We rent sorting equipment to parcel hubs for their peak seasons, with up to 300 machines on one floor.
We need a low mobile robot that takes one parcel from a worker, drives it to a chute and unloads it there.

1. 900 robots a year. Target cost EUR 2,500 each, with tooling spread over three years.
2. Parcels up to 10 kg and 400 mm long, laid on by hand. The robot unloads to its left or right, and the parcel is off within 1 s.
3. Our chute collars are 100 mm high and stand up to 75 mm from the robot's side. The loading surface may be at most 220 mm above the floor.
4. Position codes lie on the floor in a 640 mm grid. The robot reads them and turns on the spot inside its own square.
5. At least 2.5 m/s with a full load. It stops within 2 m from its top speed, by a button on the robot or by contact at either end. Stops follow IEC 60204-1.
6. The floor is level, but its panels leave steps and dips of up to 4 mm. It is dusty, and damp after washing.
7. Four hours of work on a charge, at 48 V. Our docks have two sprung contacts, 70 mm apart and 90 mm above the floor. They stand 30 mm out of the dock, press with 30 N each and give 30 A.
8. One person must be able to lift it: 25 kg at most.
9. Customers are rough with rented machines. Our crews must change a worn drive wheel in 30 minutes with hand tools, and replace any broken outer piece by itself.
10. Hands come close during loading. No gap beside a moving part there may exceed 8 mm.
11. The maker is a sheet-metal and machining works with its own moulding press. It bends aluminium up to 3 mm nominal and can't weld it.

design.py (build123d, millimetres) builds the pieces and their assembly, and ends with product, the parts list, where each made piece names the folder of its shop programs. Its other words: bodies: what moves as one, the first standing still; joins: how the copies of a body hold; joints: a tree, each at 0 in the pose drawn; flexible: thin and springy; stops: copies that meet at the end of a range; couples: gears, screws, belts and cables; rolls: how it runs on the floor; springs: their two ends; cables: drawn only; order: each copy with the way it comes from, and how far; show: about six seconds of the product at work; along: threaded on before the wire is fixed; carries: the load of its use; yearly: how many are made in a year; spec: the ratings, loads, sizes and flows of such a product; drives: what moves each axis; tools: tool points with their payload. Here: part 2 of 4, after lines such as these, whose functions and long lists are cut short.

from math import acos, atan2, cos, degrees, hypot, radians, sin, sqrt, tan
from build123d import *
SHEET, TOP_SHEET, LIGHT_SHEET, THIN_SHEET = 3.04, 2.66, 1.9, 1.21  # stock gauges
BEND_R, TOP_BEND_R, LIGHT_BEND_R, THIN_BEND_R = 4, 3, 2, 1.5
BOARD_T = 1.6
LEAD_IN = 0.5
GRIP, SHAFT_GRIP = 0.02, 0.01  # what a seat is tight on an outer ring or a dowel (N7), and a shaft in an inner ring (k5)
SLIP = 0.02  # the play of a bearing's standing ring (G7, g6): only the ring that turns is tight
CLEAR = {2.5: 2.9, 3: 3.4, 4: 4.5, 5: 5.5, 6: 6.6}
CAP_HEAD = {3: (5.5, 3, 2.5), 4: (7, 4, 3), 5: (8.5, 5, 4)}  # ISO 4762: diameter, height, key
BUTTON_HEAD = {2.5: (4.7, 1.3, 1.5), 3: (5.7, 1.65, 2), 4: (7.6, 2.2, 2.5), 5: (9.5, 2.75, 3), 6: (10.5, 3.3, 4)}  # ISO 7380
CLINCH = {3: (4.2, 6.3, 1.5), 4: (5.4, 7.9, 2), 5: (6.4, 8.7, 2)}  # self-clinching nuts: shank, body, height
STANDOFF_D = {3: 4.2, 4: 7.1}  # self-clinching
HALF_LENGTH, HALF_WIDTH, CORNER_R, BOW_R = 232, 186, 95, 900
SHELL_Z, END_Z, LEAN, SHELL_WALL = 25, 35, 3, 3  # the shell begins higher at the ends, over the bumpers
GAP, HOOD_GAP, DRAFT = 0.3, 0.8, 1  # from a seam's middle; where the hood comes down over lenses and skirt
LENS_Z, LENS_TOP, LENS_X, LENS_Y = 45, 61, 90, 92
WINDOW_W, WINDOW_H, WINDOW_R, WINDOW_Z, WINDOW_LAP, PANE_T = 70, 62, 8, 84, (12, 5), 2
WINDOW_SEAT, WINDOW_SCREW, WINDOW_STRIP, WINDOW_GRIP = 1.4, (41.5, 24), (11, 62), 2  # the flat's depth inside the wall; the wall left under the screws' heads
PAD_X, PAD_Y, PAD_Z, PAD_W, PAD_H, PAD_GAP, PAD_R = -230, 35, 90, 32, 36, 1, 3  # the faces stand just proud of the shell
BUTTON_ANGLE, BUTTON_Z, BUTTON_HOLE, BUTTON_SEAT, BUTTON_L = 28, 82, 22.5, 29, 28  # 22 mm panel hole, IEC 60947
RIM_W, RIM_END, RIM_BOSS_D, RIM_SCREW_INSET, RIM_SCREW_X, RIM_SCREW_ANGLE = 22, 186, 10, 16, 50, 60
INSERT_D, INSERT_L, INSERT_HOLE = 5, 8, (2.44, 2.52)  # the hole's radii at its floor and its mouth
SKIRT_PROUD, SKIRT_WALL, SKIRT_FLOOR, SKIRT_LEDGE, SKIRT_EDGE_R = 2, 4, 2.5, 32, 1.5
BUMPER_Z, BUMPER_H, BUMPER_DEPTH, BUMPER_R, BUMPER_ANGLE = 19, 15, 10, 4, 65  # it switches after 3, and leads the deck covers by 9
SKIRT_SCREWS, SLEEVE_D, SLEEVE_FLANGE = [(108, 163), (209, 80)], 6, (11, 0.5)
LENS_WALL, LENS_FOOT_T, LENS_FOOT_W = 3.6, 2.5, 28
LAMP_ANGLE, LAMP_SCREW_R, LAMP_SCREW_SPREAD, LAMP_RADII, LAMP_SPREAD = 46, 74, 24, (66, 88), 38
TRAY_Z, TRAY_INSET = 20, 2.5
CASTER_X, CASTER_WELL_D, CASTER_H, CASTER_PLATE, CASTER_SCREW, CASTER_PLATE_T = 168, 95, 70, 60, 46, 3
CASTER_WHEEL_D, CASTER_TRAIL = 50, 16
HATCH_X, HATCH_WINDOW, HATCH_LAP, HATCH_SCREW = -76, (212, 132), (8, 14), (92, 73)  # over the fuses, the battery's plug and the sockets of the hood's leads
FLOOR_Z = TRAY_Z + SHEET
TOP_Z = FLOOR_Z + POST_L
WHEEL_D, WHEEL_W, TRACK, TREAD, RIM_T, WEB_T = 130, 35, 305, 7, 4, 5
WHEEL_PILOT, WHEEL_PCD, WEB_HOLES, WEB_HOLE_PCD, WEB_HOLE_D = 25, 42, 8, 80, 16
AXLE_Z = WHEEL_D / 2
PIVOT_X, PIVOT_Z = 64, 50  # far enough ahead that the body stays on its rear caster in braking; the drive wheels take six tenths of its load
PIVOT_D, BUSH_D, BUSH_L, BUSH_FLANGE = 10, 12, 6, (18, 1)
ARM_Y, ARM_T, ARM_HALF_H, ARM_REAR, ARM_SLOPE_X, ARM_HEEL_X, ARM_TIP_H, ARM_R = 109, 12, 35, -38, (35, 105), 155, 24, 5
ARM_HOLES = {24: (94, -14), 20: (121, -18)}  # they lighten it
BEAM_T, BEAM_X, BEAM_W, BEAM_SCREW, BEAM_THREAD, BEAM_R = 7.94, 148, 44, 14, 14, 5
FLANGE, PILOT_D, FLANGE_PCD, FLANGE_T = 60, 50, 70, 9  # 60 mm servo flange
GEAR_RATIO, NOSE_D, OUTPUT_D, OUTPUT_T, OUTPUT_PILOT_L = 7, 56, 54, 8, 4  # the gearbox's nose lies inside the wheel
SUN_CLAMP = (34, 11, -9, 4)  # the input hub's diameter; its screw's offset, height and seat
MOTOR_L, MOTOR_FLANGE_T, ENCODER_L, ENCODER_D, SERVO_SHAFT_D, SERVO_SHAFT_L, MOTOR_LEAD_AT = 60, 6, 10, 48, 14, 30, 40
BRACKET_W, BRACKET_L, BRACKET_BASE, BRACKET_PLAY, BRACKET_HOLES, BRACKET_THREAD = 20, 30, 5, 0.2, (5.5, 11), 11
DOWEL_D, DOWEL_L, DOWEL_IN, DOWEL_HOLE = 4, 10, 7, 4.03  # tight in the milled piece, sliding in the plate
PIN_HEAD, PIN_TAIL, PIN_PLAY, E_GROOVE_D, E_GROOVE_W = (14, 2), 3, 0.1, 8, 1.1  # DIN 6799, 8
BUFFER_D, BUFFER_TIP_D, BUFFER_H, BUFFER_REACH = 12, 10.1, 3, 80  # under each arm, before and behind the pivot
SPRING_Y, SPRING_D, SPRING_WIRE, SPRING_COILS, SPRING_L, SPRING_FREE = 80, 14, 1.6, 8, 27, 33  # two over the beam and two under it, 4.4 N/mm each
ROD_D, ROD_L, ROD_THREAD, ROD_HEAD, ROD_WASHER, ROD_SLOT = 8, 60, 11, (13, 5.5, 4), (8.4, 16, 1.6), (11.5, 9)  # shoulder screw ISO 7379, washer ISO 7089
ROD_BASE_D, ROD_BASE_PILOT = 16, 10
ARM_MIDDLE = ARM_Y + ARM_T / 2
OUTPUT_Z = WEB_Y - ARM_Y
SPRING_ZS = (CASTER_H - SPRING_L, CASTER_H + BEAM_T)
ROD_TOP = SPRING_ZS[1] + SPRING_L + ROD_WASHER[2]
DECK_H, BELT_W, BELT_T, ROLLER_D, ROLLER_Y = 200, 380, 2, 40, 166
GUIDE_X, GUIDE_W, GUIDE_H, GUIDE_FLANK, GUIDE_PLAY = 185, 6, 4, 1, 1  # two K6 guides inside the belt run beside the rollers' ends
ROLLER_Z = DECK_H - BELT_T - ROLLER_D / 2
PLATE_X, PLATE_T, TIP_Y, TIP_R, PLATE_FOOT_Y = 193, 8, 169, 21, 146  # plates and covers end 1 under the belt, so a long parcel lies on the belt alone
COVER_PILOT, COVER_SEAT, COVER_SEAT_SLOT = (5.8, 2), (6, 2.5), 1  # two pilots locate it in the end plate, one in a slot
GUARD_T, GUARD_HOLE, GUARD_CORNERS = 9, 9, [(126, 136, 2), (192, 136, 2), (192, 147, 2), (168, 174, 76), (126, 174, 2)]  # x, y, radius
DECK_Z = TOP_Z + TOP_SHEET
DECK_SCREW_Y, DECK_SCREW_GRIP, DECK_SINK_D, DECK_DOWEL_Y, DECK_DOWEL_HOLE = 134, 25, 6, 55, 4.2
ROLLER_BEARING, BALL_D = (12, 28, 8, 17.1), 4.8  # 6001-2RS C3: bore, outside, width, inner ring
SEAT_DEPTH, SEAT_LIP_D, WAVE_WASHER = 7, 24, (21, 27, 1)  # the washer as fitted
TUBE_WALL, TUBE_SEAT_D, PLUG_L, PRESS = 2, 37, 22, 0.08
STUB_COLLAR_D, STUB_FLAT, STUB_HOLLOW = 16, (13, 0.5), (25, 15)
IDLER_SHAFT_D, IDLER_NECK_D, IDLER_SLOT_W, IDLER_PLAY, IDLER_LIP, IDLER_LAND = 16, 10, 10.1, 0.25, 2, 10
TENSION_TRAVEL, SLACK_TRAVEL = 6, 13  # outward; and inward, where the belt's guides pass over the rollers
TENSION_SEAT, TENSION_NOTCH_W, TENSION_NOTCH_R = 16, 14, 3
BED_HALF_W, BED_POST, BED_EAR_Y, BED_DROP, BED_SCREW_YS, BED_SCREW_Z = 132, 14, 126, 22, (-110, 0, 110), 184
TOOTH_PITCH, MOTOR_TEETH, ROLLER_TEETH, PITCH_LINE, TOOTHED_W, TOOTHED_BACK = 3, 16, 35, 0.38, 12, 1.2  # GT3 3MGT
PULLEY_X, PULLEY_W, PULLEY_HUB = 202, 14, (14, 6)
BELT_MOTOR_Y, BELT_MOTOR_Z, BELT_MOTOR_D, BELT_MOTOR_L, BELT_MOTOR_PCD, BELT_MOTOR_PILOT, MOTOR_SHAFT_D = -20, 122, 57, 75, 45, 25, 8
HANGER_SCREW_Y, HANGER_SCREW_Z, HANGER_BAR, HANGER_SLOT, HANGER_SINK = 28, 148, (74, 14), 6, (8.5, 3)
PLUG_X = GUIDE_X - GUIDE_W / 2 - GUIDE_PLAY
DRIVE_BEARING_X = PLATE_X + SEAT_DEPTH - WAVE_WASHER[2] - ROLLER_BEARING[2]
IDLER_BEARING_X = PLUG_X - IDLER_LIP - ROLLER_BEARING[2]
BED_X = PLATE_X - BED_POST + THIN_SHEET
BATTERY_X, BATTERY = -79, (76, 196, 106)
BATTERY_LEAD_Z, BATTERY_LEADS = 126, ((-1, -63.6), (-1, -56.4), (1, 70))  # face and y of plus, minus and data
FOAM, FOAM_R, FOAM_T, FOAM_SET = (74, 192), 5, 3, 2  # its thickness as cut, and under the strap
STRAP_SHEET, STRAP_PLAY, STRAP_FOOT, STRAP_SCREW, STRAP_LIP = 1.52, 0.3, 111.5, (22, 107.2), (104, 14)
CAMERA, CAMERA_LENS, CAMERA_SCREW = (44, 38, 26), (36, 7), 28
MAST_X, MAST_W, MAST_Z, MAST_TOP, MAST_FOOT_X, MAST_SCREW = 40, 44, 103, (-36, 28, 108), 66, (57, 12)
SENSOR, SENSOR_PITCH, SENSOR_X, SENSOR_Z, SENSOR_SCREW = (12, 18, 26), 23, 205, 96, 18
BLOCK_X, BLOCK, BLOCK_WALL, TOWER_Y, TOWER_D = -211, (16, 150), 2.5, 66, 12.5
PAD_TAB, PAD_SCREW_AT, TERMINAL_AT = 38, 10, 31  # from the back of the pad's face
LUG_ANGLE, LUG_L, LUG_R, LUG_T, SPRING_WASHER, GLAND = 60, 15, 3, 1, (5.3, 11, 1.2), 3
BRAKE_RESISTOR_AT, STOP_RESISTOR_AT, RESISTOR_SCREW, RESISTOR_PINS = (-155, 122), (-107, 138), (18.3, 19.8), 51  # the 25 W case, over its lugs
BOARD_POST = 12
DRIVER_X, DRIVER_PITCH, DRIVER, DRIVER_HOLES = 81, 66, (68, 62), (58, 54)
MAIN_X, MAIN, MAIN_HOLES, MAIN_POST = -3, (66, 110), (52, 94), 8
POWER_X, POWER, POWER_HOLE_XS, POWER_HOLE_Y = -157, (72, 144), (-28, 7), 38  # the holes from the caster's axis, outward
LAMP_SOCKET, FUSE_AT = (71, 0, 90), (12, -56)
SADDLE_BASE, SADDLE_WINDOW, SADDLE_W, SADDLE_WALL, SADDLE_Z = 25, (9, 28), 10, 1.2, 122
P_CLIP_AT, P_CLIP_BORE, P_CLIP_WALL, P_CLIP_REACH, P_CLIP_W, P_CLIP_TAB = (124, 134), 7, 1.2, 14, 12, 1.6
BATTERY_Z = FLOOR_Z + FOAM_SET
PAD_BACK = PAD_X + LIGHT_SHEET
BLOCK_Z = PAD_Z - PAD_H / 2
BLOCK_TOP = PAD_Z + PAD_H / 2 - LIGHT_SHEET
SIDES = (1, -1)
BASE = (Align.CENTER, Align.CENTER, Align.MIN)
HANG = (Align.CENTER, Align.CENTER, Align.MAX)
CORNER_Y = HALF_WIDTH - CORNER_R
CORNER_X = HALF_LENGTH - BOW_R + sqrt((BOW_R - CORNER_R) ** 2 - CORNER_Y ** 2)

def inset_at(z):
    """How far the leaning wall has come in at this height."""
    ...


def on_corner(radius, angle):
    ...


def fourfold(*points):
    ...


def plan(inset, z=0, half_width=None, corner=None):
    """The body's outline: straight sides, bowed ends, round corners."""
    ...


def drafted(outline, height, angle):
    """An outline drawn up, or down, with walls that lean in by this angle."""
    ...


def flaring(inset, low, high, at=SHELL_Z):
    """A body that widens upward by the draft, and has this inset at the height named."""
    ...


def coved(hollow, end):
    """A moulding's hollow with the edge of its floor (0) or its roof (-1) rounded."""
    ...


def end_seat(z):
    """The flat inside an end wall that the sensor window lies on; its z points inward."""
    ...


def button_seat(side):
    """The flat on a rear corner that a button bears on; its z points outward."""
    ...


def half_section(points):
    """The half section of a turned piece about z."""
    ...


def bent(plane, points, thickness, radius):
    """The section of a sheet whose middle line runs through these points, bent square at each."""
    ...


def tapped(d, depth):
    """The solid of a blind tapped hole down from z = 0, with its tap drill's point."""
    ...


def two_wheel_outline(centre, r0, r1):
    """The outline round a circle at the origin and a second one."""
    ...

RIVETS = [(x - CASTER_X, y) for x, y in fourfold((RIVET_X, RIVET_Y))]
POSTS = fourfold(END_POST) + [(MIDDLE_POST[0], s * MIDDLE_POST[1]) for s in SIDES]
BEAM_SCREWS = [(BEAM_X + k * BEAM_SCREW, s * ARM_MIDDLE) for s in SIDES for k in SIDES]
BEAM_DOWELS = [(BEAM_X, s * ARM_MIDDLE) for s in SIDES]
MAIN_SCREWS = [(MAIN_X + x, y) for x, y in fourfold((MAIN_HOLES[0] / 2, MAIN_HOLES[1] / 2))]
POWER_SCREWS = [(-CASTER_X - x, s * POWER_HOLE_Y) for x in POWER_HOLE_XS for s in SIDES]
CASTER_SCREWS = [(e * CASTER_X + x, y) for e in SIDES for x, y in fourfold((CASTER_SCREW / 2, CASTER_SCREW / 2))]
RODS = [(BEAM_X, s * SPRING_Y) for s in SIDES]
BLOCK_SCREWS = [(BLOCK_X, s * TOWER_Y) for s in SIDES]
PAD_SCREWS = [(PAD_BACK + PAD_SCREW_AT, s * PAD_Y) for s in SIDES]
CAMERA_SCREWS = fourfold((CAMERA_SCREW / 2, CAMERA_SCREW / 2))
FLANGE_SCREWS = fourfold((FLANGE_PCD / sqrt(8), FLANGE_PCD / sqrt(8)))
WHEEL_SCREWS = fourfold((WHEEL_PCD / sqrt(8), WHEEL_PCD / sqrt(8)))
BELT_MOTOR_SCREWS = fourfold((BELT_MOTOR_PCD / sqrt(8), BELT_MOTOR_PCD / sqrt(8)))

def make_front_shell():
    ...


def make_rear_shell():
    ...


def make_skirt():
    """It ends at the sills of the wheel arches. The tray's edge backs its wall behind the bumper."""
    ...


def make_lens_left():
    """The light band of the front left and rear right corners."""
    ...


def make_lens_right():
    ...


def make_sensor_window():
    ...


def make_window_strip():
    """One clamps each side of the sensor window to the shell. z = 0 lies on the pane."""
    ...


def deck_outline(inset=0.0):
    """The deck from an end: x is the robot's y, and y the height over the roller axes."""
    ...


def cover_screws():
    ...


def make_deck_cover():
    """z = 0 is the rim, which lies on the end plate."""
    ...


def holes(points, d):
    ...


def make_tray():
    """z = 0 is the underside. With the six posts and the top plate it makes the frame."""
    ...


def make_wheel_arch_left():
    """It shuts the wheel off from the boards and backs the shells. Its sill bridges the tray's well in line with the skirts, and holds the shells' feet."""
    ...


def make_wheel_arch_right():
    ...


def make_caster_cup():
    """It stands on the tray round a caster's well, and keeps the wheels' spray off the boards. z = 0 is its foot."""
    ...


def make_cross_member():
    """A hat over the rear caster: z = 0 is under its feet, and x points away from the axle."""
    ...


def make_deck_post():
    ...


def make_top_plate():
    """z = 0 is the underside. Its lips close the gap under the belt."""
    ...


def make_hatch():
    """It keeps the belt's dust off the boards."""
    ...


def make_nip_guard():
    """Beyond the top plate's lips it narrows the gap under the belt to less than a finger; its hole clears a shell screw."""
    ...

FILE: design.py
def make_battery_strap():
    """z = 0 is under its feet. Two lips keep the battery from sliding."""
    t, r, top = STRAP_SHEET, LIGHT_BEND_R, FOAM_SET + BATTERY[2] + STRAP_SHEET / 2
    lip, leg = (size / 2 + STRAP_PLAY + t / 2 for size in BATTERY[:2])
    half = [(STRAP_FOOT, t / 2), (leg, t / 2), (leg, top)]
    with BuildPart() as strap:
        extrude(bent(Plane.YZ, half + [(-y, z) for y, z in half[::-1]], t, r), amount=lip - t / 2 - r, both=True)
        section = [(-lip, top - STRAP_LIP[1]), (-lip, top), (lip, top), (lip, top - STRAP_LIP[1])]
        extrude(bent(Plane.XZ, section, t, r), amount=STRAP_LIP[0] / 2, both=True)
        extrude(holes(fourfold(STRAP_SCREW), CLEAR[4]), amount=t, mode=Mode.SUBTRACT)
    return strap.part


def make_foam_pad():
    with BuildPart() as pad:
        with BuildSketch():
            RectangleRounded(*FOAM, FOAM_R)
        extrude(amount=FOAM_T)
    return pad.part


def block_outline(inset=0.0):
    """The pad block from above: a bar with a nose behind each pad."""
    with BuildSketch() as outline:
        Rectangle(BLOCK[0] - 2 * inset, BLOCK[1] - 2 * inset)
        with Locations(*[(0, s * PAD_Y) for s in SIDES]):
            Rectangle(BLOCK_X - PAD_BACK - inset, PAD_W - 2 * PAD_GAP - 2 * inset, align=(Align.MAX, Align.CENTER))
        fillet(outline.vertices(), 4 - inset)
    return outline.sketch


def block_hollow():
    """The core of the pad block, up into its towers."""
    height, r = BLOCK_TOP - BLOCK_Z - BLOCK_WALL, TOWER_D / 2 - BLOCK_WALL
    rise = TOP_Z - BLOCK_Z - height - INSERT_L - 3
    with BuildPart() as core:
        add(coved(drafted(block_outline(BLOCK_WALL), height, DRAFT), -1))
        with Locations(*[(0, y, height) for _, y in BLOCK_SCREWS]):
            Cone(r, r - rise * tan(radians(DRAFT)), rise, align=BASE)
        with Locations(*[(x - BLOCK_X, y, height) for x, y in PAD_SCREWS]):
            Cone(RIM_BOSS_D / 2 - INSERT_L * tan(radians(DRAFT)), RIM_BOSS_D / 2, INSERT_L, align=HANG, mode=Mode.SUBTRACT)
    return core.part


def make_pad_block():
    """The insulator behind the charging pads; it hangs under the top plate by two towers. x = 0 is the towers' line, z = 0 its underside."""
    height, tower = BLOCK_TOP - BLOCK_Z, TOP_Z - BLOCK_TOP + LIGHT_BEND_R
    with BuildPart() as block:
        add(drafted(block_outline(), height, DRAFT))
        fillet(block.edges().group_by(Axis.Z)[-1], LIGHT_BEND_R)
        with Locations(*[(0, y, height - LIGHT_BEND_R) for _, y in BLOCK_SCREWS]):
            Cone(TOWER_D / 2, TOWER_D / 2 - tower * tan(radians(DRAFT)), tower, align=BASE)
        add(block_hollow(), mode=Mode.SUBTRACT)
        with Locations(*[(x - BLOCK_X, y, z - BLOCK_Z) for points, z in ((PAD_SCREWS, BLOCK_TOP), (BLOCK_SCREWS, TOP_Z)) for x, y in points]):
            Cone(*INSERT_HOLE, INSERT_L + 1, align=HANG, mode=Mode.SUBTRACT)
    return block.part


def make_charging_pad():
    """x = 0 is the back of its face, z = 0 the underside of its tab. One screw holds it; the terminal has another, with no plastic in its grip."""
    t = LIGHT_SHEET
    with BuildPart() as pad:
        section = [(-t / 2, t - PAD_H), (-t / 2, t / 2), (PAD_TAB, t / 2)]
        extrude(bent(Plane.XZ, section, t, LIGHT_BEND_R), amount=PAD_W / 2, both=True)
        fillet(pad.edges().filter_by(Axis.X).group_by(Axis.Z)[0] + pad.edges().filter_by(Axis.Z).group_by(Axis.X)[-1], PAD_R)
        for x, d in ((PAD_SCREW_AT, CLEAR[4]), (TERMINAL_AT, CLINCH[5][0])):
            with Locations((x, 0, t)):
                Hole(d / 2, t)
    return pad.part


# ================================================================ rocker and wheel drives
def make_swing_arm():
    """One side of the rocker, the same piece on both. The wheel's axis is z, and y is up."""
    h, seat, front = ARM_HALF_H, CASTER_H - AXLE_Z, BEAM_X + BEAM_W / 2
    with BuildPart() as arm:
        with BuildSketch() as outline:
            Polygon((ARM_REAR, -h), (ARM_HEEL_X, -h), (front, seat - ARM_TIP_H), (front, seat), (ARM_SLOPE_X[1], seat), (ARM_SLOPE_X[0], h), (ARM_REAR, h), align=None)
            fillet(outline.vertices().sort_by_distance((ARM_SLOPE_X[1], seat))[0], 2 * ARM_R)
            fillet(outline.vertices().filter_by(lambda v: abs(v.Y) > h - 1), ARM_R)
            fillet(outline.vertices().group_by(Axis.X)[-1], 2)
            add([holes([at], d) for d, at in ARM_HOLES.items()], mode=Mode.SUBTRACT)
            add(holes(FLANGE_SCREWS, CLEAR[5]), mode=Mode.SUBTRACT)
        extrude(amount=ARM_T)
        for (x, y), d in (((0, 0), NOSE_D), ((PIVOT_X, PIVOT_Z - AXLE_Z), BUSH_D)):
            with Locations(Pos(x, y, ARM_T), Pos(x, y) * Rot(180, 0, 0)):
                CounterSinkHole(d / 2, d / 2 + 0.3, ARM_T / 2, 90)
        with Locations(*[Pos(x, seat, ARM_T / 2) * Rot(-90, 0, 0) for x, _ in BEAM_SCREWS[:2]]):
            add(tapped(5, BEAM_THREAD), mode=Mode.SUBTRACT)
        with Locations(Pos(BEAM_X, seat, ARM_T / 2) * Rot(-90, 0, 0)):
            Cylinder((DOWEL_D - GRIP) / 2, DOWEL_IN + 1, align=HANG, mode=Mode.SUBTRACT)
    return arm.part


def beam_outline():
    with BuildSketch() as outline:
        with Locations((BEAM_X, 0)):
            Rectangle(BEAM_W, 2 * (ARM_Y + ARM_T))
        with Locations((CASTER_X, 0)):
            Rectangle(CASTER_PLATE + 2, CASTER_PLATE + 4)
        fillet(outline.vertices(), BEAM_R)
        with Locations(*RODS):
            SlotOverall(*ROD_SLOT, mode=Mode.SUBTRACT)
    return outline.sketch


def make_caster_beam():
    """It joins both arms to one rocker, so that the body can't roll, and carries the front caster. z = 0 is its underside."""
    with BuildPart() as beam:
        extrude(beam_outline(), amount=BEAM_T)
        for points, d in ((BEAM_SCREWS, CLEAR[5]), (BEAM_DOWELS, DOWEL_HOLE), (CASTER_SCREWS[:4], 5)):
            with Locations(*points):
                Hole(d / 2)
    return beam.part


def rod_base_section():
    """z = 0 is its underside. The lower spring stands on its shoulder, and the shoulder screw on its pilot."""
    r, pilot, shoulder, top = ROD_BASE_D / 2, ROD_BASE_PILOT / 2, SPRING_ZS[0] - FLOOR_Z, ROD_TOP - ROD_L - FLOOR_Z
    return [(3, 0), (r, 0, LEAD_IN), (r, shoulder, 0.3), (pilot, shoulder), (pilot, top, LEAD_IN), (3, top)]


def make_rod_base():
    """Tapped M6 right through."""
    with BuildPart() as base:
        revolve(half_section(rod_base_section()), Axis.Z)
    return base.part


def make_rocker_spring():
    with BuildPart() as spring:
        Cylinder(SPRING_D / 2, SPRING_L, align=BASE)
        Hole(SPRING_D / 2 - SPRING_WIRE)
    return spring.part


FORK_GAP = ARM_T + 2 * (BUSH_FLANGE[1] + BRACKET_PLAY)


def make_pivot_bracket():
    """z = 0 is its underside; the pin runs along y."""
    height, r = PIVOT_Z - FLOOR_Z, BRACKET_W / 2
    with BuildPart() as bracket:
        with BuildSketch(Plane.XZ):
            Rectangle(BRACKET_W, height, align=(Align.CENTER, Align.MIN))
            with Locations((0, height)):
                Circle(r)
                Circle(PIVOT_D / 2, mode=Mode.SUBTRACT)
        extrude(amount=BRACKET_L / 2, both=True)
        chamfer(bracket.edges().filter_by(GeomType.CIRCLE).filter_by(lambda e: e.radius < r - 1), 0.3)
        with Locations((0, 0, BRACKET_BASE)):
            Box(BRACKET_W, FORK_GAP, 2 * height, align=BASE, mode=Mode.SUBTRACT)
        for k in SIDES:
            with Locations(Pos(k * BRACKET_HOLES[0], k * BRACKET_HOLES[1]) * Rot(180, 0, 0)):
                add(tapped(4, BRACKET_THREAD), mode=Mode.SUBTRACT)
            with Locations((k * BRACKET_HOLES[0], -k * BRACKET_HOLES[1])):
                Cylinder((DOWEL_D - GRIP) / 2, DOWEL_IN + 1, align=BASE, mode=Mode.SUBTRACT)
    return bracket.part


def pivot_pin_section():
    """z = 0 is under its head."""
    r, end, groove = PIVOT_D / 2 - 0.02, -BRACKET_L - PIN_PLAY - PIN_TAIL, -BRACKET_L - PIN_PLAY
    return [(0, end), (r, end, LEAD_IN), (r, groove - E_GROOVE_W), (E_GROOVE_D / 2, groove - E_GROOVE_W), (E_GROOVE_D / 2, groove), (r, groove),
            (r, 0), (PIN_HEAD[0] / 2, 0), (PIN_HEAD[0] / 2, PIN_HEAD[1], 0.3), (0, PIN_HEAD[1])]


def make_pivot_pin():
    with BuildPart() as pin:
        revolve(half_section(pivot_pin_section()), Axis.Z)
    return pin.part


def ring(inside, outside, height):
    with BuildPart() as tube:
        Cylinder(outside / 2, height, align=BASE)
        Hole(inside / 2)
    return tube.part


def wheel_hub_section():
    """z is the wheel's axis, outward; z = 0 is the face that lies on the gearbox's flange."""
    rim, inner = WHEEL_D / 2 - TREAD, WEB_T - WHEEL_W
    return [(WHEEL_PILOT / 2, 0, LEAD_IN), (rim - RIM_T, 0), (rim - RIM_T, inner, LEAD_IN), (rim, inner), (rim, WEB_T), (WHEEL_PILOT / 2, WEB_T)]


def make_wheel_hub():
    with BuildPart() as hub:
        revolve(half_section(wheel_hub_section()), Axis.Z)
        with Locations(*WHEEL_SCREWS):
            Hole(CLEAR[5] / 2)
        with PolarLocations(WEB_HOLE_PCD / 2, WEB_HOLES):
            Hole(WEB_HOLE_D / 2)
    return hub.part


def make_tyre():
    """Its tread is crowned by the draft of the two mould halves."""
    rim, r, inner = WHEEL_D / 2 - TREAD, WHEEL_D / 2, WEB_T - WHEEL_W
    with BuildPart() as tyre:
        with BuildSketch(Plane.XZ) as section:
            with BuildLine():
                crown = ThreePointArc((r - 1, inner), (r, WEB_T - WHEEL_W / 2), (r - 1, WEB_T))
                Polyline(crown @ 1, (rim, WEB_T), (rim, inner), crown @ 0)
            make_face()
            fillet(section.vertices().group_by(Axis.X)[-1], 2.5)
        revolve(axis=Axis.Z)
    return tyre.part


# ================================================================ deck; z is the rollers' axis, outward
def idler_slot():
    with BuildSketch() as slot:
        with Locations((ROLLER_Y + (TENSION_TRAVEL - SLACK_TRAVEL) / 2, 0)):
            SlotCenterToCenter(TENSION_TRAVEL + SLACK_TRAVEL, IDLER_SLOT_W)
    return slot.sketch


def cover_seats():
    """A hole and a slot for the cover's pilots."""
    with BuildSketch() as seats:
        add(holes(cover_screws()[:1], COVER_SEAT[0]))
        with Locations(cover_screws()[1]):
            SlotCenterToCenter(COVER_SEAT_SLOT, COVER_SEAT[0])
    return seats.sketch


def end_plate(motor_slots):
    """x is the robot's y, y the height over the roller axes, z = 0 the inner face."""
    with BuildPart() as plate:
        extrude(deck_outline(), amount=PLATE_T)
        with BuildSketch():  # the idler's slot, the seat of its tension screw, and the holes
            add(idler_slot())
            with Locations((ROLLER_Y + TENSION_SEAT + TIP_R / 2, 0)):
                RectangleRounded(TIP_R, TENSION_NOTCH_W, TENSION_NOTCH_R)
            add(holes([(-ROLLER_Y, 0)], SEAT_LIP_D))
            add(holes([(y, BED_SCREW_Z - ROLLER_Z) for y in BED_SCREW_YS], CLEAR[4]))
            add(holes(cover_screws(), 3))
        extrude(amount=PLATE_T, mode=Mode.SUBTRACT)
        extrude(Pos(0, 0, PLATE_T) * cover_seats(), amount=-COVER_SEAT[1], mode=Mode.SUBTRACT)
        with Locations(Pos(-ROLLER_Y, 0) * Rot(180, 0, 0)):
            CounterSinkHole((ROLLER_BEARING[1] + SLIP) / 2, ROLLER_BEARING[1] / 2 + 0.3, SEAT_DEPTH, 90)
        with Locations(Plane.YZ.offset(ROLLER_Y)), Locations((0, PLATE_T / 2)):
            Cylinder(CLEAR[4] / 2, TIP_R, align=BASE, mode=Mode.SUBTRACT)
        with Locations(*[Pos(s * DECK_SCREW_Y, TIP_R, PLATE_T / 2) * Rot(-90, 0, 0) for s in SIDES]):  # the deck is screwed down from above
            CounterBoreHole(CLEAR[3] / 2, DECK_SINK_D / 2, ROLLER_Z + TIP_R - DECK_Z - DECK_SCREW_GRIP)
        with Locations(Pos(DECK_DOWEL_Y, DECK_Z - ROLLER_Z, PLATE_T / 2) * Rot(90, 0, 0)):
            Cylinder((DOWEL_D - GRIP) / 2, DOWEL_IN + 1, align=HANG, mode=Mode.SUBTRACT)
        for width, depth in ((CLEAR[4], PLATE_T), HANGER_SINK) if motor_slots else ():
            with BuildSketch(Plane.XY.offset(PLATE_T)):
                with Locations(*[(BELT_MOTOR_Y + s * HANGER_SCREW_Y, HANGER_SCREW_Z - ROLLER_Z) for s in SIDES]):
                    SlotCenterToCenter(HANGER_SLOT, width)
            extrude(amount=-depth, mode=Mode.SUBTRACT)
    return plate.part


def make_front_plate():
    return end_plate(motor_slots=True)


def make_rear_plate():
    with BuildPart() as plate:
        add(end_plate(motor_slots=False))
        mirror(about=Plane.XY, mode=Mode.REPLACE)
    return plate.part


def make_slider_bed():
    """z = 0 is the face that the belt slides on. The belt's guides pass its ends, over the standoffs."""
    t, r = THIN_SHEET, THIN_BEND_R
    channel = lambda half: [(-half + t / 2, -BED_DROP), (-half + t / 2, -t / 2), (half - t / 2, -t / 2), (half - t / 2, -BED_DROP)]
    with BuildPart() as bed:
        extrude(bent(Plane.YZ, channel(BED_HALF_W), t, r), amount=BED_X - 4, both=True)
        extrude(bent(Plane.XZ, channel(BED_X), t, r), amount=BED_EAR_Y, both=True)
        with Locations(Plane.YZ), Locations(*[(y, BED_SCREW_Z - DECK_H + BELT_T) for y in BED_SCREW_YS]):
            Hole(STANDOFF_D[4] / 2)
    return bed.part


def roller_tube_section():
    """Its ends lead the belt's guides."""
    r = ROLLER_D / 2
    half = [(r, PLUG_X, LEAD_IN), (TUBE_SEAT_D / 2, PLUG_X, LEAD_IN), (TUBE_SEAT_D / 2, PLUG_X - PLUG_L), (r - TUBE_WALL, PLUG_X - PLUG_L)]
    return half + [(p[0], -p[1], *p[2:]) for p in half[::-1]]


def make_roller_tube():
    with BuildPart() as tube:
        revolve(half_section(roller_tube_section()), Axis.Z)
    return tube.part


STUB_L = PULLEY_X + PULLEY_W - PLUG_X


def roller_stub_section():
    """z = 0 is the plug's outer face."""
    r, collar, shaft = (TUBE_SEAT_D + PRESS) / 2, DRIVE_BEARING_X - PLUG_X, (ROLLER_BEARING[0] + SHAFT_GRIP) / 2
    seat = collar + ROLLER_BEARING[2]
    return [(0, STUB_HOLLOW[1] - PLUG_L), (STUB_HOLLOW[0] / 2, STUB_HOLLOW[1] - PLUG_L), (STUB_HOLLOW[0] / 2, -PLUG_L), (r, -PLUG_L, LEAD_IN), (r, 0),
            (STUB_COLLAR_D / 2, 0), (STUB_COLLAR_D / 2, collar), (shaft, collar), (shaft, seat), (shaft - GRIP, seat + LEAD_IN),
            (shaft - GRIP, STUB_L, LEAD_IN), (0, STUB_L)]


def make_roller_stub():
    with BuildPart() as stub:
        revolve(half_section(roller_stub_section()), Axis.Z)
        with Locations((ROLLER_BEARING[0] / 2 - STUB_FLAT[1], 0, STUB_L)):
            Box(STUB_FLAT[0], ROLLER_D, STUB_FLAT[0], align=(Align.MIN, Align.CENTER, Align.MAX), mode=Mode.SUBTRACT)
    return stub.part


def idler_end_section():
    """z = 0 is its outer face; the bearing goes in from inside. The tube grips only a land beyond the bearing, and leaves its seat round."""
    r, free, seat, land = (TUBE_SEAT_D + PRESS) / 2, (TUBE_SEAT_D - PRESS) / 2, (ROLLER_BEARING[1] - GRIP) / 2, IDLER_LAND - PLUG_L
    mouth = seat + 0.3
    return [(mouth, -PLUG_L, LEAD_IN), (r, -PLUG_L, LEAD_IN), (r, land), (free, land + LEAD_IN), (free, 0), (SEAT_LIP_D / 2, 0), (SEAT_LIP_D / 2, -IDLER_LIP),
            (seat, -IDLER_LIP), (seat, land + 1), (mouth, land)]


def make_idler_end():
    with BuildPart() as end:
        revolve(half_section(idler_end_section()), Axis.Z)
    return end.part


def idler_shaft_section():
    """It stands still; its necks slide in the end plates."""
    seat = (ROLLER_BEARING[0] - SLIP) / 2
    body, shoulder, end = (x - IDLER_PLAY for x in (IDLER_BEARING_X, PLATE_X, PLATE_X + PLATE_T))
    half = [(IDLER_SHAFT_D / 2, body), (seat, body), (seat, shoulder, 0.3), (IDLER_NECK_D / 2, shoulder), (IDLER_NECK_D / 2, end, 0.3), (0, end)]
    return half + [(p[0], -p[1], *p[2:]) for p in half[::-1]]


def make_idler_shaft():
    with BuildPart() as shaft:
        revolve(half_section(idler_shaft_section()), Axis.Z)
        with Locations(Plane.XZ), Locations(*[(0, e * (PLATE_X + PLATE_T / 2)) for e in SIDES]):
            Hole(4 / 2)
    return shaft.part


def make_motor_bracket():
    """It hangs the belt motor under the front plate. The motor's axis is z, and its face z = 0."""
    bar = HANGER_SCREW_Z - BELT_MOTOR_Z
    with BuildPart() as bracket:
        with BuildSketch() as outline:
            with Locations((0, bar)):
                Rectangle(*HANGER_BAR)
            Rectangle(BELT_MOTOR_D, 2 * bar)
            fillet(outline.vertices(), 4)
            Circle(BELT_MOTOR_PILOT / 2 + 0.1, mode=Mode.SUBTRACT)
            add(holes(BELT_MOTOR_SCREWS, CLEAR[4]), mode=Mode.SUBTRACT)
            add(holes([(s * HANGER_SCREW_Y, bar) for s in SIDES], CLINCH[4][0]), mode=Mode.SUBTRACT)
        extrude(amount=SHEET)
    return bracket.part


# ================================================================ bare boards
def bare_board(size, screws, pegs=()):
    with BuildPart() as board:
        with BuildSketch():
            RectangleRounded(*size, 2)
            add([holes(points, d) for points, d in ((screws, 3.2), (pegs, 2.4)) if points], mode=Mode.SUBTRACT)
        extrude(amount=BOARD_T)
    return board.part


def make_motor_driver():
    return bare_board(DRIVER, fourfold((DRIVER_HOLES[0] / 2, DRIVER_HOLES[1] / 2)))


def make_main_board():
    return bare_board(MAIN, [(x - MAIN_X, y) for x, y in MAIN_SCREWS])


def make_power_board():
    return bare_board(POWER, [(x - POWER_X, y) for x, y in POWER_SCREWS], [FUSE_AT])


def make_led_board():
    """An arc about the origin, which is the centre of the body's corner."""
    with BuildPart() as board:
        with BuildSketch():
            with BuildLine():
                inner, outer = (CenterArc((0, 0), r, -LAMP_SPREAD, 2 * LAMP_SPREAD) for r in LAMP_RADII)
                Line(inner @ 0, outer @ 0)
                Line(inner @ 1, outer @ 1)
            make_face()
            with PolarLocations(LAMP_SCREW_R, 2, -LAMP_SCREW_SPREAD, 2 * LAMP_SCREW_SPREAD, endpoint=True):
                Circle(4.3 / 2, mode=Mode.SUBTRACT)
        extrude(amount=BOARD_T)
    return board.part


# ================================================================ bought units
def servo_flange(z):
    with BuildSketch(Plane.XY.offset(z)) as flange:
        RectangleRounded(FLANGE, FLANGE, 5)
    return flange.sketch


def make_gearbox_case():
    """z = 0 is the face of its square block, which lies on the arm. The nose holds the ring gear and the wheel's two bearings."""
    block, nose = 2 * FLANGE_T, OUTPUT_Z - OUTPUT_T - 0.1
    with BuildPart() as case:
        extrude(servo_flange(0), amount=-block)
        revolve(half_section([(0, 0), (NOSE_D / 2 - 0.01, 0), (NOSE_D / 2 - 0.01, nose, LEAD_IN), (0, nose)]), Axis.Z)
        revolve(half_section([(0, -block), (PILOT_D / 2, -block), (PILOT_D / 2, 3 - block), (23, 3 - block), (23, 28), (17.55, 28), (17.55, nose), (0, nose)]), Axis.Z, mode=Mode.SUBTRACT)
        with Locations(Plane.YZ), Locations(SUN_CLAMP[1:3]):  # the way to the clamp screw
            Cylinder(4, FLANGE, align=BASE, mode=Mode.SUBTRACT)
        with Locations(*FLANGE_SCREWS):
            Hole(5 / 2)
    return case.part


def make_gearbox_output():
    """The planet carrier with the wheel's flange."""
    back, pilot, tip = OUTPUT_Z - OUTPUT_T, WHEEL_PILOT / 2 - 0.02, OUTPUT_Z + OUTPUT_PILOT_L
    with BuildPart() as carrier:
        revolve(half_section([(0, 14), (22, 14), (22, 27.9), (17.5, 27.9), (17.5, back), (OUTPUT_D / 2, back), (OUTPUT_D / 2, OUTPUT_Z, LEAD_IN),
                              (pilot, OUTPUT_Z), (pilot, tip, LEAD_IN), (0, tip)]), Axis.Z)
        with Locations(*[(x, y, OUTPUT_Z) for x, y in WHEEL_SCREWS]):
            Hole(5 / 2, OUTPUT_T)
    return carrier.part


def make_gearbox_input():
    """The sun with its clamp hub."""
    (d, off, z, seat), r, floor = SUN_CLAMP, SERVO_SHAFT_D / 2, SERVO_SHAFT_L - 2 * FLANGE_T + 0.5
    with BuildPart() as sun:
        revolve(half_section([(r, z - 5, LEAD_IN), (d / 2, z - 5), (d / 2, z + 5), (9, z + 5), (9, 13.8), (0, 13.8), (0, floor), (r, floor)]), Axis.Z)
        with Locations((0, 0, z)):
            Box(1, d, 10, align=(Align.CENTER, Align.MIN, Align.CENTER), mode=Mode.SUBTRACT)
        with Locations(Plane.YZ), Locations((off, z)):
            Hole(4 / 2)
            Cylinder(CLEAR[4] / 2, d, align=BASE, mode=Mode.SUBTRACT)
            with Locations((0, 0, seat)):
                Cylinder(3.75, d, align=BASE, mode=Mode.SUBTRACT)
    return sun.part


def make_wheel_motor():
    """The case with its stator; z = 0 is the flange's face."""
    with BuildPart() as motor:
        Cylinder(FLANGE / 2 - 0.5, MOTOR_L, align=HANG)
        extrude(servo_flange(0), amount=-MOTOR_FLANGE_T)
        Cylinder(PILOT_D / 2 - 0.01, 2.5, align=BASE)
        with Locations(Plane.YZ.offset(FLANGE / 2)), Locations((0, -MOTOR_LEAD_AT)):
            Cylinder(5, 6)
        with Locations((0, 0, -MOTOR_FLANGE_T)):
            Cylinder(17.5, MOTOR_L - 2 * MOTOR_FLANGE_T, align=HANG, mode=Mode.SUBTRACT)
        Hole(SERVO_SHAFT_D / 2 + 0.05)
        with Locations(*FLANGE_SCREWS):
            Hole(CLEAR[5] / 2)
    return motor.part


def make_wheel_rotor():
    with BuildPart() as rotor:
        r, back = SERVO_SHAFT_D / 2, MOTOR_FLANGE_T - MOTOR_L
        revolve(half_section([(0, -MOTOR_L - 5), (r, -MOTOR_L - 5), (r, back + 0.1), (17, back + 0.1), (17, -MOTOR_FLANGE_T - 0.1), (r, -MOTOR_FLANGE_T - 0.1), (r, SERVO_SHAFT_L, LEAD_IN), (0, SERVO_SHAFT_L)]), Axis.Z)
    return rotor.part


def make_encoder():
    with BuildPart() as encoder:
        Cylinder(ENCODER_D / 2, ENCODER_L, align=HANG)
        fillet(encoder.edges().group_by(Axis.Z)[0], 1)
        with Locations(Plane.YZ.offset(ENCODER_D / 2)), Locations((0, -ENCODER_L / 2)):
            Cylinder(3.5, 6)
        Hole(SERVO_SHAFT_D / 2 + 1, ENCODER_L - 4)
    return encoder.part


def make_belt_motor():
    """The case with its stator; z = 0 is its face."""
    with BuildPart() as motor:
        Cylinder(BELT_MOTOR_D / 2, BELT_MOTOR_L, align=HANG)
        chamfer(motor.edges().group_by(Axis.Z)[0], 2)
        Cylinder(BELT_MOTOR_PILOT / 2, 2, align=BASE)
        with Locations(Plane.YZ.offset(BELT_MOTOR_D / 2)), Locations((0, 12 - BELT_MOTOR_L), (0, 24 - BELT_MOTOR_L)):
            Cylinder(4.5, 6)
        with Locations((0, 0, -12)):
            Cylinder(14.5, BELT_MOTOR_L - 24, align=HANG, mode=Mode.SUBTRACT)
        Hole(MOTOR_SHAFT_D / 2 + 0.05, BELT_MOTOR_L - 4)
        with Locations(*BELT_MOTOR_SCREWS):
            Hole(4 / 2, 9)
    return motor.part

def make_belt_rotor():
    r, tip = MOTOR_SHAFT_D / 2, PULLEY_X + PULLEY_W - PLATE_X + SHEET
    with BuildPart() as rotor:
        revolve(half_section([(0, 5 - BELT_MOTOR_L), (r, 5 - BELT_MOTOR_L), (r, 12.1 - BELT_MOTOR_L), (14, 12.1 - BELT_MOTOR_L), (14, -12.1), (r, -12.1), (r, tip, LEAD_IN), (0, tip)]), Axis.Z)
        with Locations((0, 0.5 - r, 4)):
            Box(2 * r, r, tip, align=(Align.CENTER, Align.MAX, Align.MIN), mode=Mode.SUBTRACT)
    return rotor.part


def pulley_r(teeth):
    return teeth * TOOTH_PITCH / radians(360) - PITCH_LINE


def toothed(teeth):
    with BuildSketch() as wheel:
        Circle(pulley_r(teeth))
        with PolarLocations(pulley_r(teeth) - 0.3, teeth):
            Circle(0.9, mode=Mode.SUBTRACT)
    return wheel.sketch


def make_roller_pulley():
    with BuildPart() as pulley:
        extrude(toothed(ROLLER_TEETH), amount=PULLEY_W)
        Hole(ROLLER_BEARING[0] / 2)
        with Locations(Plane.YZ), Locations((0, PULLEY_W / 2)):
            Cylinder(4 / 2, ROLLER_D, align=BASE, mode=Mode.SUBTRACT)
    return pulley.part


def make_motor_pulley():
    flange = (PULLEY_W - TOOTHED_W) / 2 - 0.2
    with BuildPart() as pulley:
        extrude(toothed(MOTOR_TEETH), amount=PULLEY_W)
        with Locations((0, 0, flange / 2), (0, 0, PULLEY_W - flange / 2)):
            Cylinder(pulley_r(MOTOR_TEETH) + 2, flange)
        Cylinder(PULLEY_HUB[0] / 2, PULLEY_HUB[1], align=HANG)
        Hole(MOTOR_SHAFT_D / 2)
        with Locations(Plane.XZ), Locations((0, -PULLEY_HUB[1] / 2)):
            Cylinder(3 / 2, ROLLER_D, align=BASE, mode=Mode.SUBTRACT)
    return pulley.part


def band(centre, r0, r1, thickness, width):
    """An endless belt round a wheel at the origin and a second one."""
    with BuildPart() as belt:
        extrude(two_wheel_outline(centre, r0 + thickness, r1 + thickness), amount=width / 2, both=True)
        extrude(two_wheel_outline(centre, r0, r1), amount=width / 2, both=True, mode=Mode.SUBTRACT)
    return belt.part


def make_conveyor_belt():
    centre, r = (2 * ROLLER_Y, 0), ROLLER_D / 2
    with BuildPart() as guide:
        add(band(centre, r - GUIDE_H, r - GUIDE_H, GUIDE_H, GUIDE_W))
        chamfer([edge for face in guide.faces().filter_by(Axis.Z) for edge in face.inner_wires()[0].edges()], GUIDE_FLANK)  # its flanks slope over the last millimetre of their height
    with BuildPart() as belt:
        add(band(centre, r, r, BELT_T, BELT_W))
        with Locations(*[(0, 0, e * GUIDE_X) for e in SIDES]):
            add(guide.part)
    return belt.part


def make_toothed_belt():
    return band((BELT_MOTOR_Y + ROLLER_Y, BELT_MOTOR_Z - ROLLER_Z), pulley_r(ROLLER_TEETH), pulley_r(MOTOR_TEETH), TOOTHED_BACK, TOOTHED_W)


def make_caster_plate():
    """z = 0 is its top."""
    with BuildPart() as plate:
        with BuildSketch():
            RectangleRounded(CASTER_PLATE, CASTER_PLATE, 6)
            add(holes(fourfold((CASTER_SCREW / 2, CASTER_SCREW / 2)), CLEAR[5]), mode=Mode.SUBTRACT)
        extrude(amount=-CASTER_PLATE_T)
        Cylinder(23, 9, align=HANG)
        Hole(6.05)
        with Locations((0, 0, -3)):
            Cylinder(9, 3, align=BASE, mode=Mode.SUBTRACT)
    return plate.part


def make_caster_fork():
    """z = 0 is the plate's top; the wheels trail toward -x."""
    axle = (-CASTER_TRAIL, CASTER_WHEEL_D / 2 - CASTER_H)
    with BuildPart() as fork:
        revolve(half_section([(0, -15), (22, -15, 2), (22, -9.05), (6, -9.05), (6, -2.95), (8.5, -2.95), (8.5, -0.5), (0, -0.5)]), Axis.Z)
        with BuildSketch(Plane.XZ):
            Polygon((-19, -14), (axle[0] - 9, axle[1]), (axle[0] + 8, axle[1] - 4), (18, -14), align=None)
            with Locations(axle):
                Circle(9)
                Circle(4.05, mode=Mode.SUBTRACT)
        extrude(amount=5, both=True)
    return fork.part


def make_caster_wheels():
    r = CASTER_WHEEL_D / 2
    half = [(4, 5.1), (9, 5.1), (9, 6), (r, 6, 2), (r, 19, 2), (r - 7, 19), (r - 8, 17), (6, 17), (6, 19), (0, 19)]
    with BuildPart() as wheels:
        revolve(half_section(half + [(p[0], -p[1], *p[2:]) for p in half[::-1]]), Axis.Z)
    return wheels.part


def make_battery():
    with BuildPart() as pack:
        Box(*BATTERY, align=BASE)
        fillet(pack.edges().filter_by(Axis.Z) + pack.edges().group_by(Axis.Z)[-1], LIGHT_BEND_R)
        with Locations(*[(e * BATTERY[0] / 2, y, BATTERY_LEAD_Z - BATTERY_Z) for e, y in BATTERY_LEADS]):
            Cylinder(3.2, 2 * GLAND, rotation=(0, 90, 0))
    return pack.part


def make_camera():
    """z = 0 is its back. Lens and ring light look down, each through a window of its own, which is wiped through the tray's well."""
    with BuildPart() as camera:
        Box(*CAMERA, align=HANG)
        fillet(camera.edges().filter_by(Axis.Z), 3)
        with Locations((0, 0, -CAMERA[2])):
            Cylinder(CAMERA_LENS[0] / 2, CAMERA_LENS[1] - 3, align=HANG)
            Cylinder(7, CAMERA_LENS[1], align=HANG)
        with Locations(*CAMERA_SCREWS):
            Hole(3 / 2, 7)
    return camera.part


def make_distance_sensor():
    """x = 0 is its back."""
    with BuildPart() as sensor:
        Box(*SENSOR, align=(Align.MIN, Align.CENTER, Align.CENTER))
        fillet(sensor.edges().filter_by(Axis.X), 2)
        with Locations(Plane.YZ.offset(SENSOR[0])), Locations((0, 6), (0, -6)):
            Hole(4.5, 1)
        with Locations(Plane.YZ), Locations((0, SENSOR_SCREW / 2), (0, -SENSOR_SCREW / 2)):
            Cylinder(3 / 2, 6, align=BASE, mode=Mode.SUBTRACT)
    return sensor.part


def make_button():
    """z = 0 is the panel's face."""
    with BuildPart() as button:
        revolve(half_section([(0, -BUTTON_L), (9, -BUTTON_L), (9, -16), (11, -16, 1), (11, 0), (14, 0), (14, 3, 1.5), (9.5, 3), (9.5, 1), (0, 1)]), Axis.Z)
    return button.part


def make_button_cap():
    with BuildPart() as cap:
        revolve(half_section([(0, 1), (9.3, 1), (9.3, 5, 1), (0, 5)]), Axis.Z)
    return cap.part


def make_button_nut():
    with BuildPart() as nut:
        with BuildSketch():
            RegularPolygon(25 / 2, 6, major_radius=False)
            Circle(11, mode=Mode.SUBTRACT)
        extrude(amount=-3)
    return nut.part


def make_bumper_switch():
    """A rubber safety edge on the skirt's face, across the end and round both corners."""
    top, (x, y) = BUMPER_Z + BUMPER_H, on_corner(2 * CORNER_R, BUMPER_ANGLE)
    with BuildPart() as strip:
        extrude(plan(-SKIRT_PROUD - BUMPER_DEPTH, BUMPER_Z), amount=BUMPER_H)
        fillet(strip.edges().filter_by(Plane.XY), BUMPER_R)
        add(flaring(-SKIRT_PROUD, BUMPER_Z, top), mode=Mode.SUBTRACT)
        with BuildSketch():
            Polygon((CORNER_X, -CORNER_Y), (x, -y), (2 * HALF_LENGTH, 0), (x, y), (CORNER_X, CORNER_Y), align=None)
        extrude(amount=top, mode=Mode.INTERSECT)
    return strip.part


def make_resistor():
    with BuildPart() as resistor:
        Box(28, 28, 2.5, align=BASE)
        with BuildSketch(Plane.YZ):
            with Locations((0, 7.5)):
                RectangleRounded(13, 14, 3)
        extrude(amount=14, both=True)
        with Locations(*[(k * RESISTOR_SCREW[0] / 2, k * RESISTOR_SCREW[1] / 2) for k in SIDES]):
            Hole(3.2 / 2)
        with Locations(Plane.YZ), Locations((0, 8)):
            Cylinder(1.2, RESISTOR_PINS)
    return resistor.part


def make_antenna():
    with BuildPart() as film:
        Box(40, 14, 0.8, align=BASE)
    return film.part


def make_ring_terminal():
    with BuildPart() as lug:
        Cylinder(5, LUG_T, align=BASE)
        Box(9, 2 * LUG_R, LUG_T, align=(Align.MIN, Align.CENTER, Align.MIN))
        with Locations(Plane.YZ.offset(7)), Locations((0, LUG_R)):
            Cylinder(LUG_R + 0.01, LUG_L - 7, align=BASE)
        Hole(5.3 / 2)
    return lug.part


def make_wire_saddle():
    """y = 0 is its adhesive face, z = 0 the middle of its window."""
    (depth, height), wall = SADDLE_WINDOW, SADDLE_WALL
    with BuildPart() as saddle:
        with BuildSketch(Plane.YZ):
            with Locations((wall + depth / 2, 0)):
                RectangleRounded(depth + 2 * wall, height + 2 * wall, 2)
                RectangleRounded(depth, height, 1, mode=Mode.SUBTRACT)
        extrude(amount=SADDLE_W / 2, both=True)
        with Locations((0, 0, -height / 4)):
            Box(SADDLE_BASE, wall, SADDLE_BASE, align=(Align.CENTER, Align.MIN, Align.CENTER))
    return saddle.part


def make_p_clip():
    """z = 0 is under its tab, on the screw's axis; the loop lies toward -y."""
    r = P_CLIP_BORE / 2 + P_CLIP_WALL
    with BuildPart() as clip:
        with BuildSketch(Plane.YZ):
            with Locations((-P_CLIP_REACH, 0)):
                Rectangle(P_CLIP_REACH + P_CLIP_W / 2, P_CLIP_TAB, align=Align.MIN)
            with Locations((-P_CLIP_REACH, r)):
                Circle(r)
                Circle(P_CLIP_BORE / 2, mode=Mode.SUBTRACT)
        extrude(amount=P_CLIP_W / 2, both=True)
        Hole(CLEAR[4] / 2)
    return clip.part


def make_sleeve():
    """z = 0 is its flange's outer face. The screw clamps through it, and leaves the soft skirt unsqueezed."""
    r, (across, thick) = CLEAR[4] / 2, SLEEVE_FLANGE
    return turned((r, 0), (across / 2, 0), (across / 2, thick), (SLEEVE_D / 2, thick), (SLEEVE_D / 2, SKIRT_FLOOR), (r, SKIRT_FLOOR))


# ================================================================ standard parts
def screw(d, length, head):
    """ISO 4762 or ISO 7380, by its head's table."""
    across, high, key = head[d]
    with BuildPart() as part:
        with BuildSketch(Plane.XZ):
            with BuildLine():
                Polyline((0, high), (0, -length), (d / 2 - 0.12 * d, -length), (d / 2, 0.12 * d - length), (d / 2, 0), (across / 2, 0), (across / 2, 0.15 * high))
                if head is CAP_HEAD:
                    Polyline((across / 2, 0.15 * high), (across / 2, 0.9 * high), (0.45 * across, high), (0, high))
                else:
                    RadiusArc((across / 2, 0.15 * high), (0.62 * key, high), -0.55 * across)
                    Line((0.62 * key, high), (0, high))
            make_face()
        revolve(axis=Axis.Z)
        with BuildSketch(Plane.XY.offset(high)):
            RegularPolygon(key / 2, 6, major_radius=False)
        extrude(amount=-0.55 * high, mode=Mode.SUBTRACT)
    return part.part


def make_hood_screw():
    """ISO 7380-2 M6 x 12: the flange lies round the post's spigot."""
    with BuildPart() as part:
        add(screw(6, 12, BUTTON_HEAD))
        Cylinder(13.6 / 2, 1.2, align=BASE)
    return part.part


def make_shoulder_screw():
    """ISO 7379; z = 0 is under its head."""
    (across, high, key), r, tip = ROD_HEAD, ROD_D / 2 - 0.01, -ROD_L - ROD_THREAD
    with BuildPart() as part:
        revolve(half_section([(0, tip), (3, tip, 0.7), (3, -ROD_L), (r, -ROD_L), (r, 0), (across / 2, 0), (across / 2, high, LEAD_IN), (0, high)]), Axis.Z)
        with BuildSketch(Plane.XY.offset(high)):
            RegularPolygon(key / 2, 6, major_radius=False)
        extrude(amount=-0.6 * high, mode=Mode.SUBTRACT)
    return part.part


def set_screw(d, length):
    with BuildPart() as part:
        revolve(half_section([(0, -length), (d / 2, -length, 0.12 * d), (d / 2, 0), (0, 0)]), Axis.Z)
        with BuildSketch():
            RegularPolygon(d / 4, 6, major_radius=False)
        extrude(amount=-d / 2, mode=Mode.SUBTRACT)
    return part.part


def turned(*points):
    with BuildPart() as part:
        revolve(half_section(list(points)), Axis.Z)
    return part.part


def clinch_nut(d):
    shank, body, high = CLINCH[d]
    return turned((d / 2, -0.9), (shank / 2, -0.9), (shank / 2, 0), (body / 2, 0), (body / 2, high), (d / 2, high))


def inner_ring(bearing):
    bore, outside, width, land = bearing
    with BuildPart() as part:
        add(ring(bore, land, width))
        with Locations((0, 0, width / 2)):
            Torus((bore + outside) / 4, BALL_D / 2 + 0.02, mode=Mode.SUBTRACT)
    return part.part


def outer_ring(bearing):
    """With its seals, and its row of balls as one ring."""
    bore, outside, width, land = bearing
    with BuildPart() as part:
        add(turned((land / 2 + 0.05, 0), (outside / 2, 0, 0.3), (outside / 2, width, 0.3), (land / 2 + 0.05, width)))
        with Locations((0, 0, width / 2)):
            Torus((bore + outside) / 4, BALL_D / 2)
    return part.part


def make_rivet():
    grip = 2 * SHEET
    with BuildPart() as rivet:
        with BuildSketch(Plane.XZ):
            with BuildLine():
                RadiusArc((0, 2.4), (3.5, 0), 3.76)
                Polyline((3.5, 0), (2, 0), (2, -grip), (3.5, -grip))
                RadiusArc((3.5, -grip), (0, -grip - 2.4), 3.76)
                Line((0, -grip - 2.4), (0, 2.4))
            make_face()
        revolve(axis=Axis.Z)
    return rivet.part


def make_bush():
    """z = 0 is under its flange."""
    return turned((PIVOT_D / 2, -BUSH_L + BUSH_FLANGE[1]), (BUSH_D / 2, -BUSH_L + BUSH_FLANGE[1], 0.3), (BUSH_D / 2, 0), (BUSH_FLANGE[0] / 2, 0), (BUSH_FLANGE[0] / 2, BUSH_FLANGE[1]), (PIVOT_D / 2, BUSH_FLANGE[1]))


def make_e_clip():
    with BuildPart() as clip:
        with BuildSketch():
            Circle(8)
            Circle(E_GROOVE_D / 2, mode=Mode.SUBTRACT)
            Rectangle(10, 0.82 * E_GROOVE_D, align=(Align.MIN, Align.CENTER), mode=Mode.SUBTRACT)
        extrude(amount=1)
    return clip.part


# ================================================================ places
DOWN = Rot(180, 0, 0)
ENDS = (Location(), Rot(0, 0, 180))
ARM_FACE = ARM_Y + ARM_T
MOTOR_FACE = ARM_Y - 2 * FLANGE_T
PLATE_FACE = PLATE_X + PLATE_T
HANGER_X = PLATE_X - SHEET
LAMP_Z = LENS_Z + LENS_FOOT_T
DRIVER_Z = TRAY_Z + BOARD_POST
MAIN_Z = MAST_Z + MAIN_POST
POWER_Z = CASTER_H + BOARD_POST
STRAP_TOP = FLOOR_Z + STRAP_SHEET
STRAP_SIDE = BATTERY[1] / 2 + STRAP_PLAY + STRAP_SHEET
TAB_TOP = BLOCK_TOP + LIGHT_SHEET
TERMINALS = [(PAD_BACK + TERMINAL_AT, s * PAD_Y) for s in SIDES]
ANTENNA_AT = (105, HALF_WIDTH - SHELL_WALL - inset_at(110), 110)


def level(points, z, turn=Location()):
    return [Pos(x, y, z) * turn for x, y in points]


def across(side, y, x=0, z=AXLE_Z):
    """On one drive, with z pointing outward."""
    return Pos(x, side * y, z) * Rot(-90 * side, 0, 0)


def on_pivot(side, out):
    return across(side, ARM_MIDDLE + out, PIVOT_X, PIVOT_Z)


def along(end, x, y=0, z=ROLLER_Z):
    """At one end of the deck, with z pointing outward and y up."""
    return Location(Plane((end * x, y, z), x_dir=(0, end, 0), z_dir=(end, 0, 0)))


def inward(place):
    return place * DOWN


if __name__ == "__main__":
    cap = {size: screw(*size, CAP_HEAD) for size in ((3, 10), (3, 30), (4, 12), (4, 25), (5, 14), (5, 20))}
    button = {size: screw(*size, BUTTON_HEAD) for size in ((3, 6), (3, 8), (3, 12), (4, 8), (4, 10), (4, 12), (4, 16), (5, 8), (5, 10), (5, 12), (6, 12))}
    clinch = {d: clinch_nut(d) for d in CLINCH}
    standoff = {(d, length): ring(d, STANDOFF_D[d], length) for d, length in ((3, MAIN_POST), (3, BOARD_POST), (4, BED_POST), (4, LENS_Z - TRAY_Z))}
    sleeve, saddle, p_clip, guard, hood_screw = make_sleeve(), make_wire_saddle(), make_p_clip(), make_nip_guard(), make_hood_screw()
    window_seat, window_strip = Location(end_seat(WINDOW_Z)), make_window_strip()
    insert, dowel = turned((2, 0), (2, -INSERT_L), (INSERT_D / 2, -INSERT_L), (INSERT_D / 2, 0)), turned((0, 0), (DOWEL_D / 2, 0, 0.4), (DOWEL_D / 2, DOWEL_L, 0.4), (0, DOWEL_L))
    skirt, cover, lens_left, lens_right, led_board = make_skirt(), make_deck_cover(), make_lens_left(), make_lens_right(), make_led_board()
    post, rivet, driver, sensor, resistor = make_deck_post(), make_rivet(), make_motor_driver(), make_distance_sensor(), make_resistor()
    caster_plate, caster_fork, caster_wheels, cup = make_caster_plate(), make_caster_fork(), make_caster_wheels(), make_caster_cup()
    rod_base, spring, rod, rod_washer = make_rod_base(), make_rocker_spring(), make_shoulder_screw(), ring(*ROD_WASHER)
    arm, bracket, pin, e_clip, bush = make_swing_arm(), make_pivot_bracket(), make_pivot_pin(), make_e_clip(), make_bush()
    hub, tyre, buffer = make_wheel_hub(), make_tyre(), turned((0, 0), (0, -BUFFER_H), (BUFFER_TIP_D / 2, -BUFFER_H), (BUFFER_D / 2, 0))
    gearbox, carrier, sun, motor, rotor, encoder = make_gearbox_case(), make_gearbox_output(), make_gearbox_input(), make_wheel_motor(), make_wheel_rotor(), make_encoder()
    roller_inner, roller_outer, wave_washer, spring_washer = inner_ring(ROLLER_BEARING), outer_ring(ROLLER_BEARING), ring(*WAVE_WASHER), ring(*SPRING_WASHER)
    tube, stub, idler_end, pad, lug = make_roller_tube(), make_roller_stub(), make_idler_end(), make_charging_pad(), make_ring_terminal()
    switch, switch_cap, switch_nut, bumper = make_button(), make_button_cap(), make_button_nut(), make_bumper_switch()
    roller_bearings = [along(e, x, y) for x, y in ((DRIVE_BEARING_X, -ROLLER_Y), (IDLER_BEARING_X, ROLLER_Y)) for e in SIDES]
    belt_motor, roller_pulley = along(1, HANGER_X, BELT_MOTOR_Y, BELT_MOTOR_Z), along(1, PULLEY_X, -ROLLER_Y) * Rot(0, 0, 90)
    motor_pulley = along(1, PULLEY_X, BELT_MOTOR_Y, BELT_MOTOR_Z)
    hanger_ys = [BELT_MOTOR_Y + s * HANGER_SCREW_Y for s in SIDES]
    stop_seat, power_seat = (Location(button_seat(s)) for s in (-1, 1))

    assembly = Compound(children=[
        Pos(0, 0, TRAY_Z) * make_tray(),  # Tray-1
        Location() * make_front_shell(),  # Front shell-1
        Location() * make_rear_shell(),  # Rear shell-1
        *[end * skirt for end in ENDS],  # Skirt
        *[end * lens_left for end in ENDS],  # Lens left
        *[end * lens_right for end in ENDS],  # Lens right
        *[along(e, PLATE_FACE) * cover for e in SIDES],  # Deck cover
        window_seat * make_sensor_window(),  # Sensor window-1
        *[window_seat * Pos(s * WINDOW_SCREW[0], 0, PANE_T) * window_strip for s in SIDES],  # Window strip
        Location() * make_wheel_arch_left(),  # Wheel arch left-1
        Location() * make_wheel_arch_right(),  # Wheel arch right-1
        *[Pos(e * CASTER_X, 0, FLOOR_Z) * cup for e in SIDES],  # Caster cup
        Pos(-CASTER_X, 0, FLOOR_Z) * Rot(0, 0, 180) * make_cross_member(),  # Cross member-1
        *[at * rivet for at in level(RIVETS, FLOOR_Z + SHEET)],  # Rivet
        *[at * post for at in level(POSTS, FLOOR_Z)],  # Deck post
        Pos(0, 0, TOP_Z) * make_top_plate(),  # Top plate-1
        Pos(HATCH_X, 0, DECK_Z) * make_hatch(),  # Hatch-1
        *[end * at * guard for end in ENDS for at in (Pos(0, 0, DECK_Z), Pos(0, 0, DECK_Z + GUARD_T) * DOWN)],  # Nip guard
        *[Pos(e * CASTER_X, 0, CASTER_H) * caster_plate for e in SIDES],  # Caster plate
        *[Pos(e * CASTER_X, 0, CASTER_H) * caster_fork for e in SIDES],  # Caster fork
        *[Pos(e * CASTER_X - CASTER_TRAIL, 0, CASTER_WHEEL_D / 2) * Rot(90, 0, 0) * caster_wheels for e in SIDES],  # Caster wheels
        *[Pos(0, s * ARM_MIDDLE + ARM_T / 2, AXLE_Z) * Rot(90, 0, 0) * arm for s in SIDES],  # Swing arm
        Pos(0, 0, CASTER_H) * make_caster_beam(),  # Caster beam-1
        *[Pos(PIVOT_X, s * ARM_MIDDLE, FLOOR_Z) * bracket for s in SIDES],  # Pivot bracket
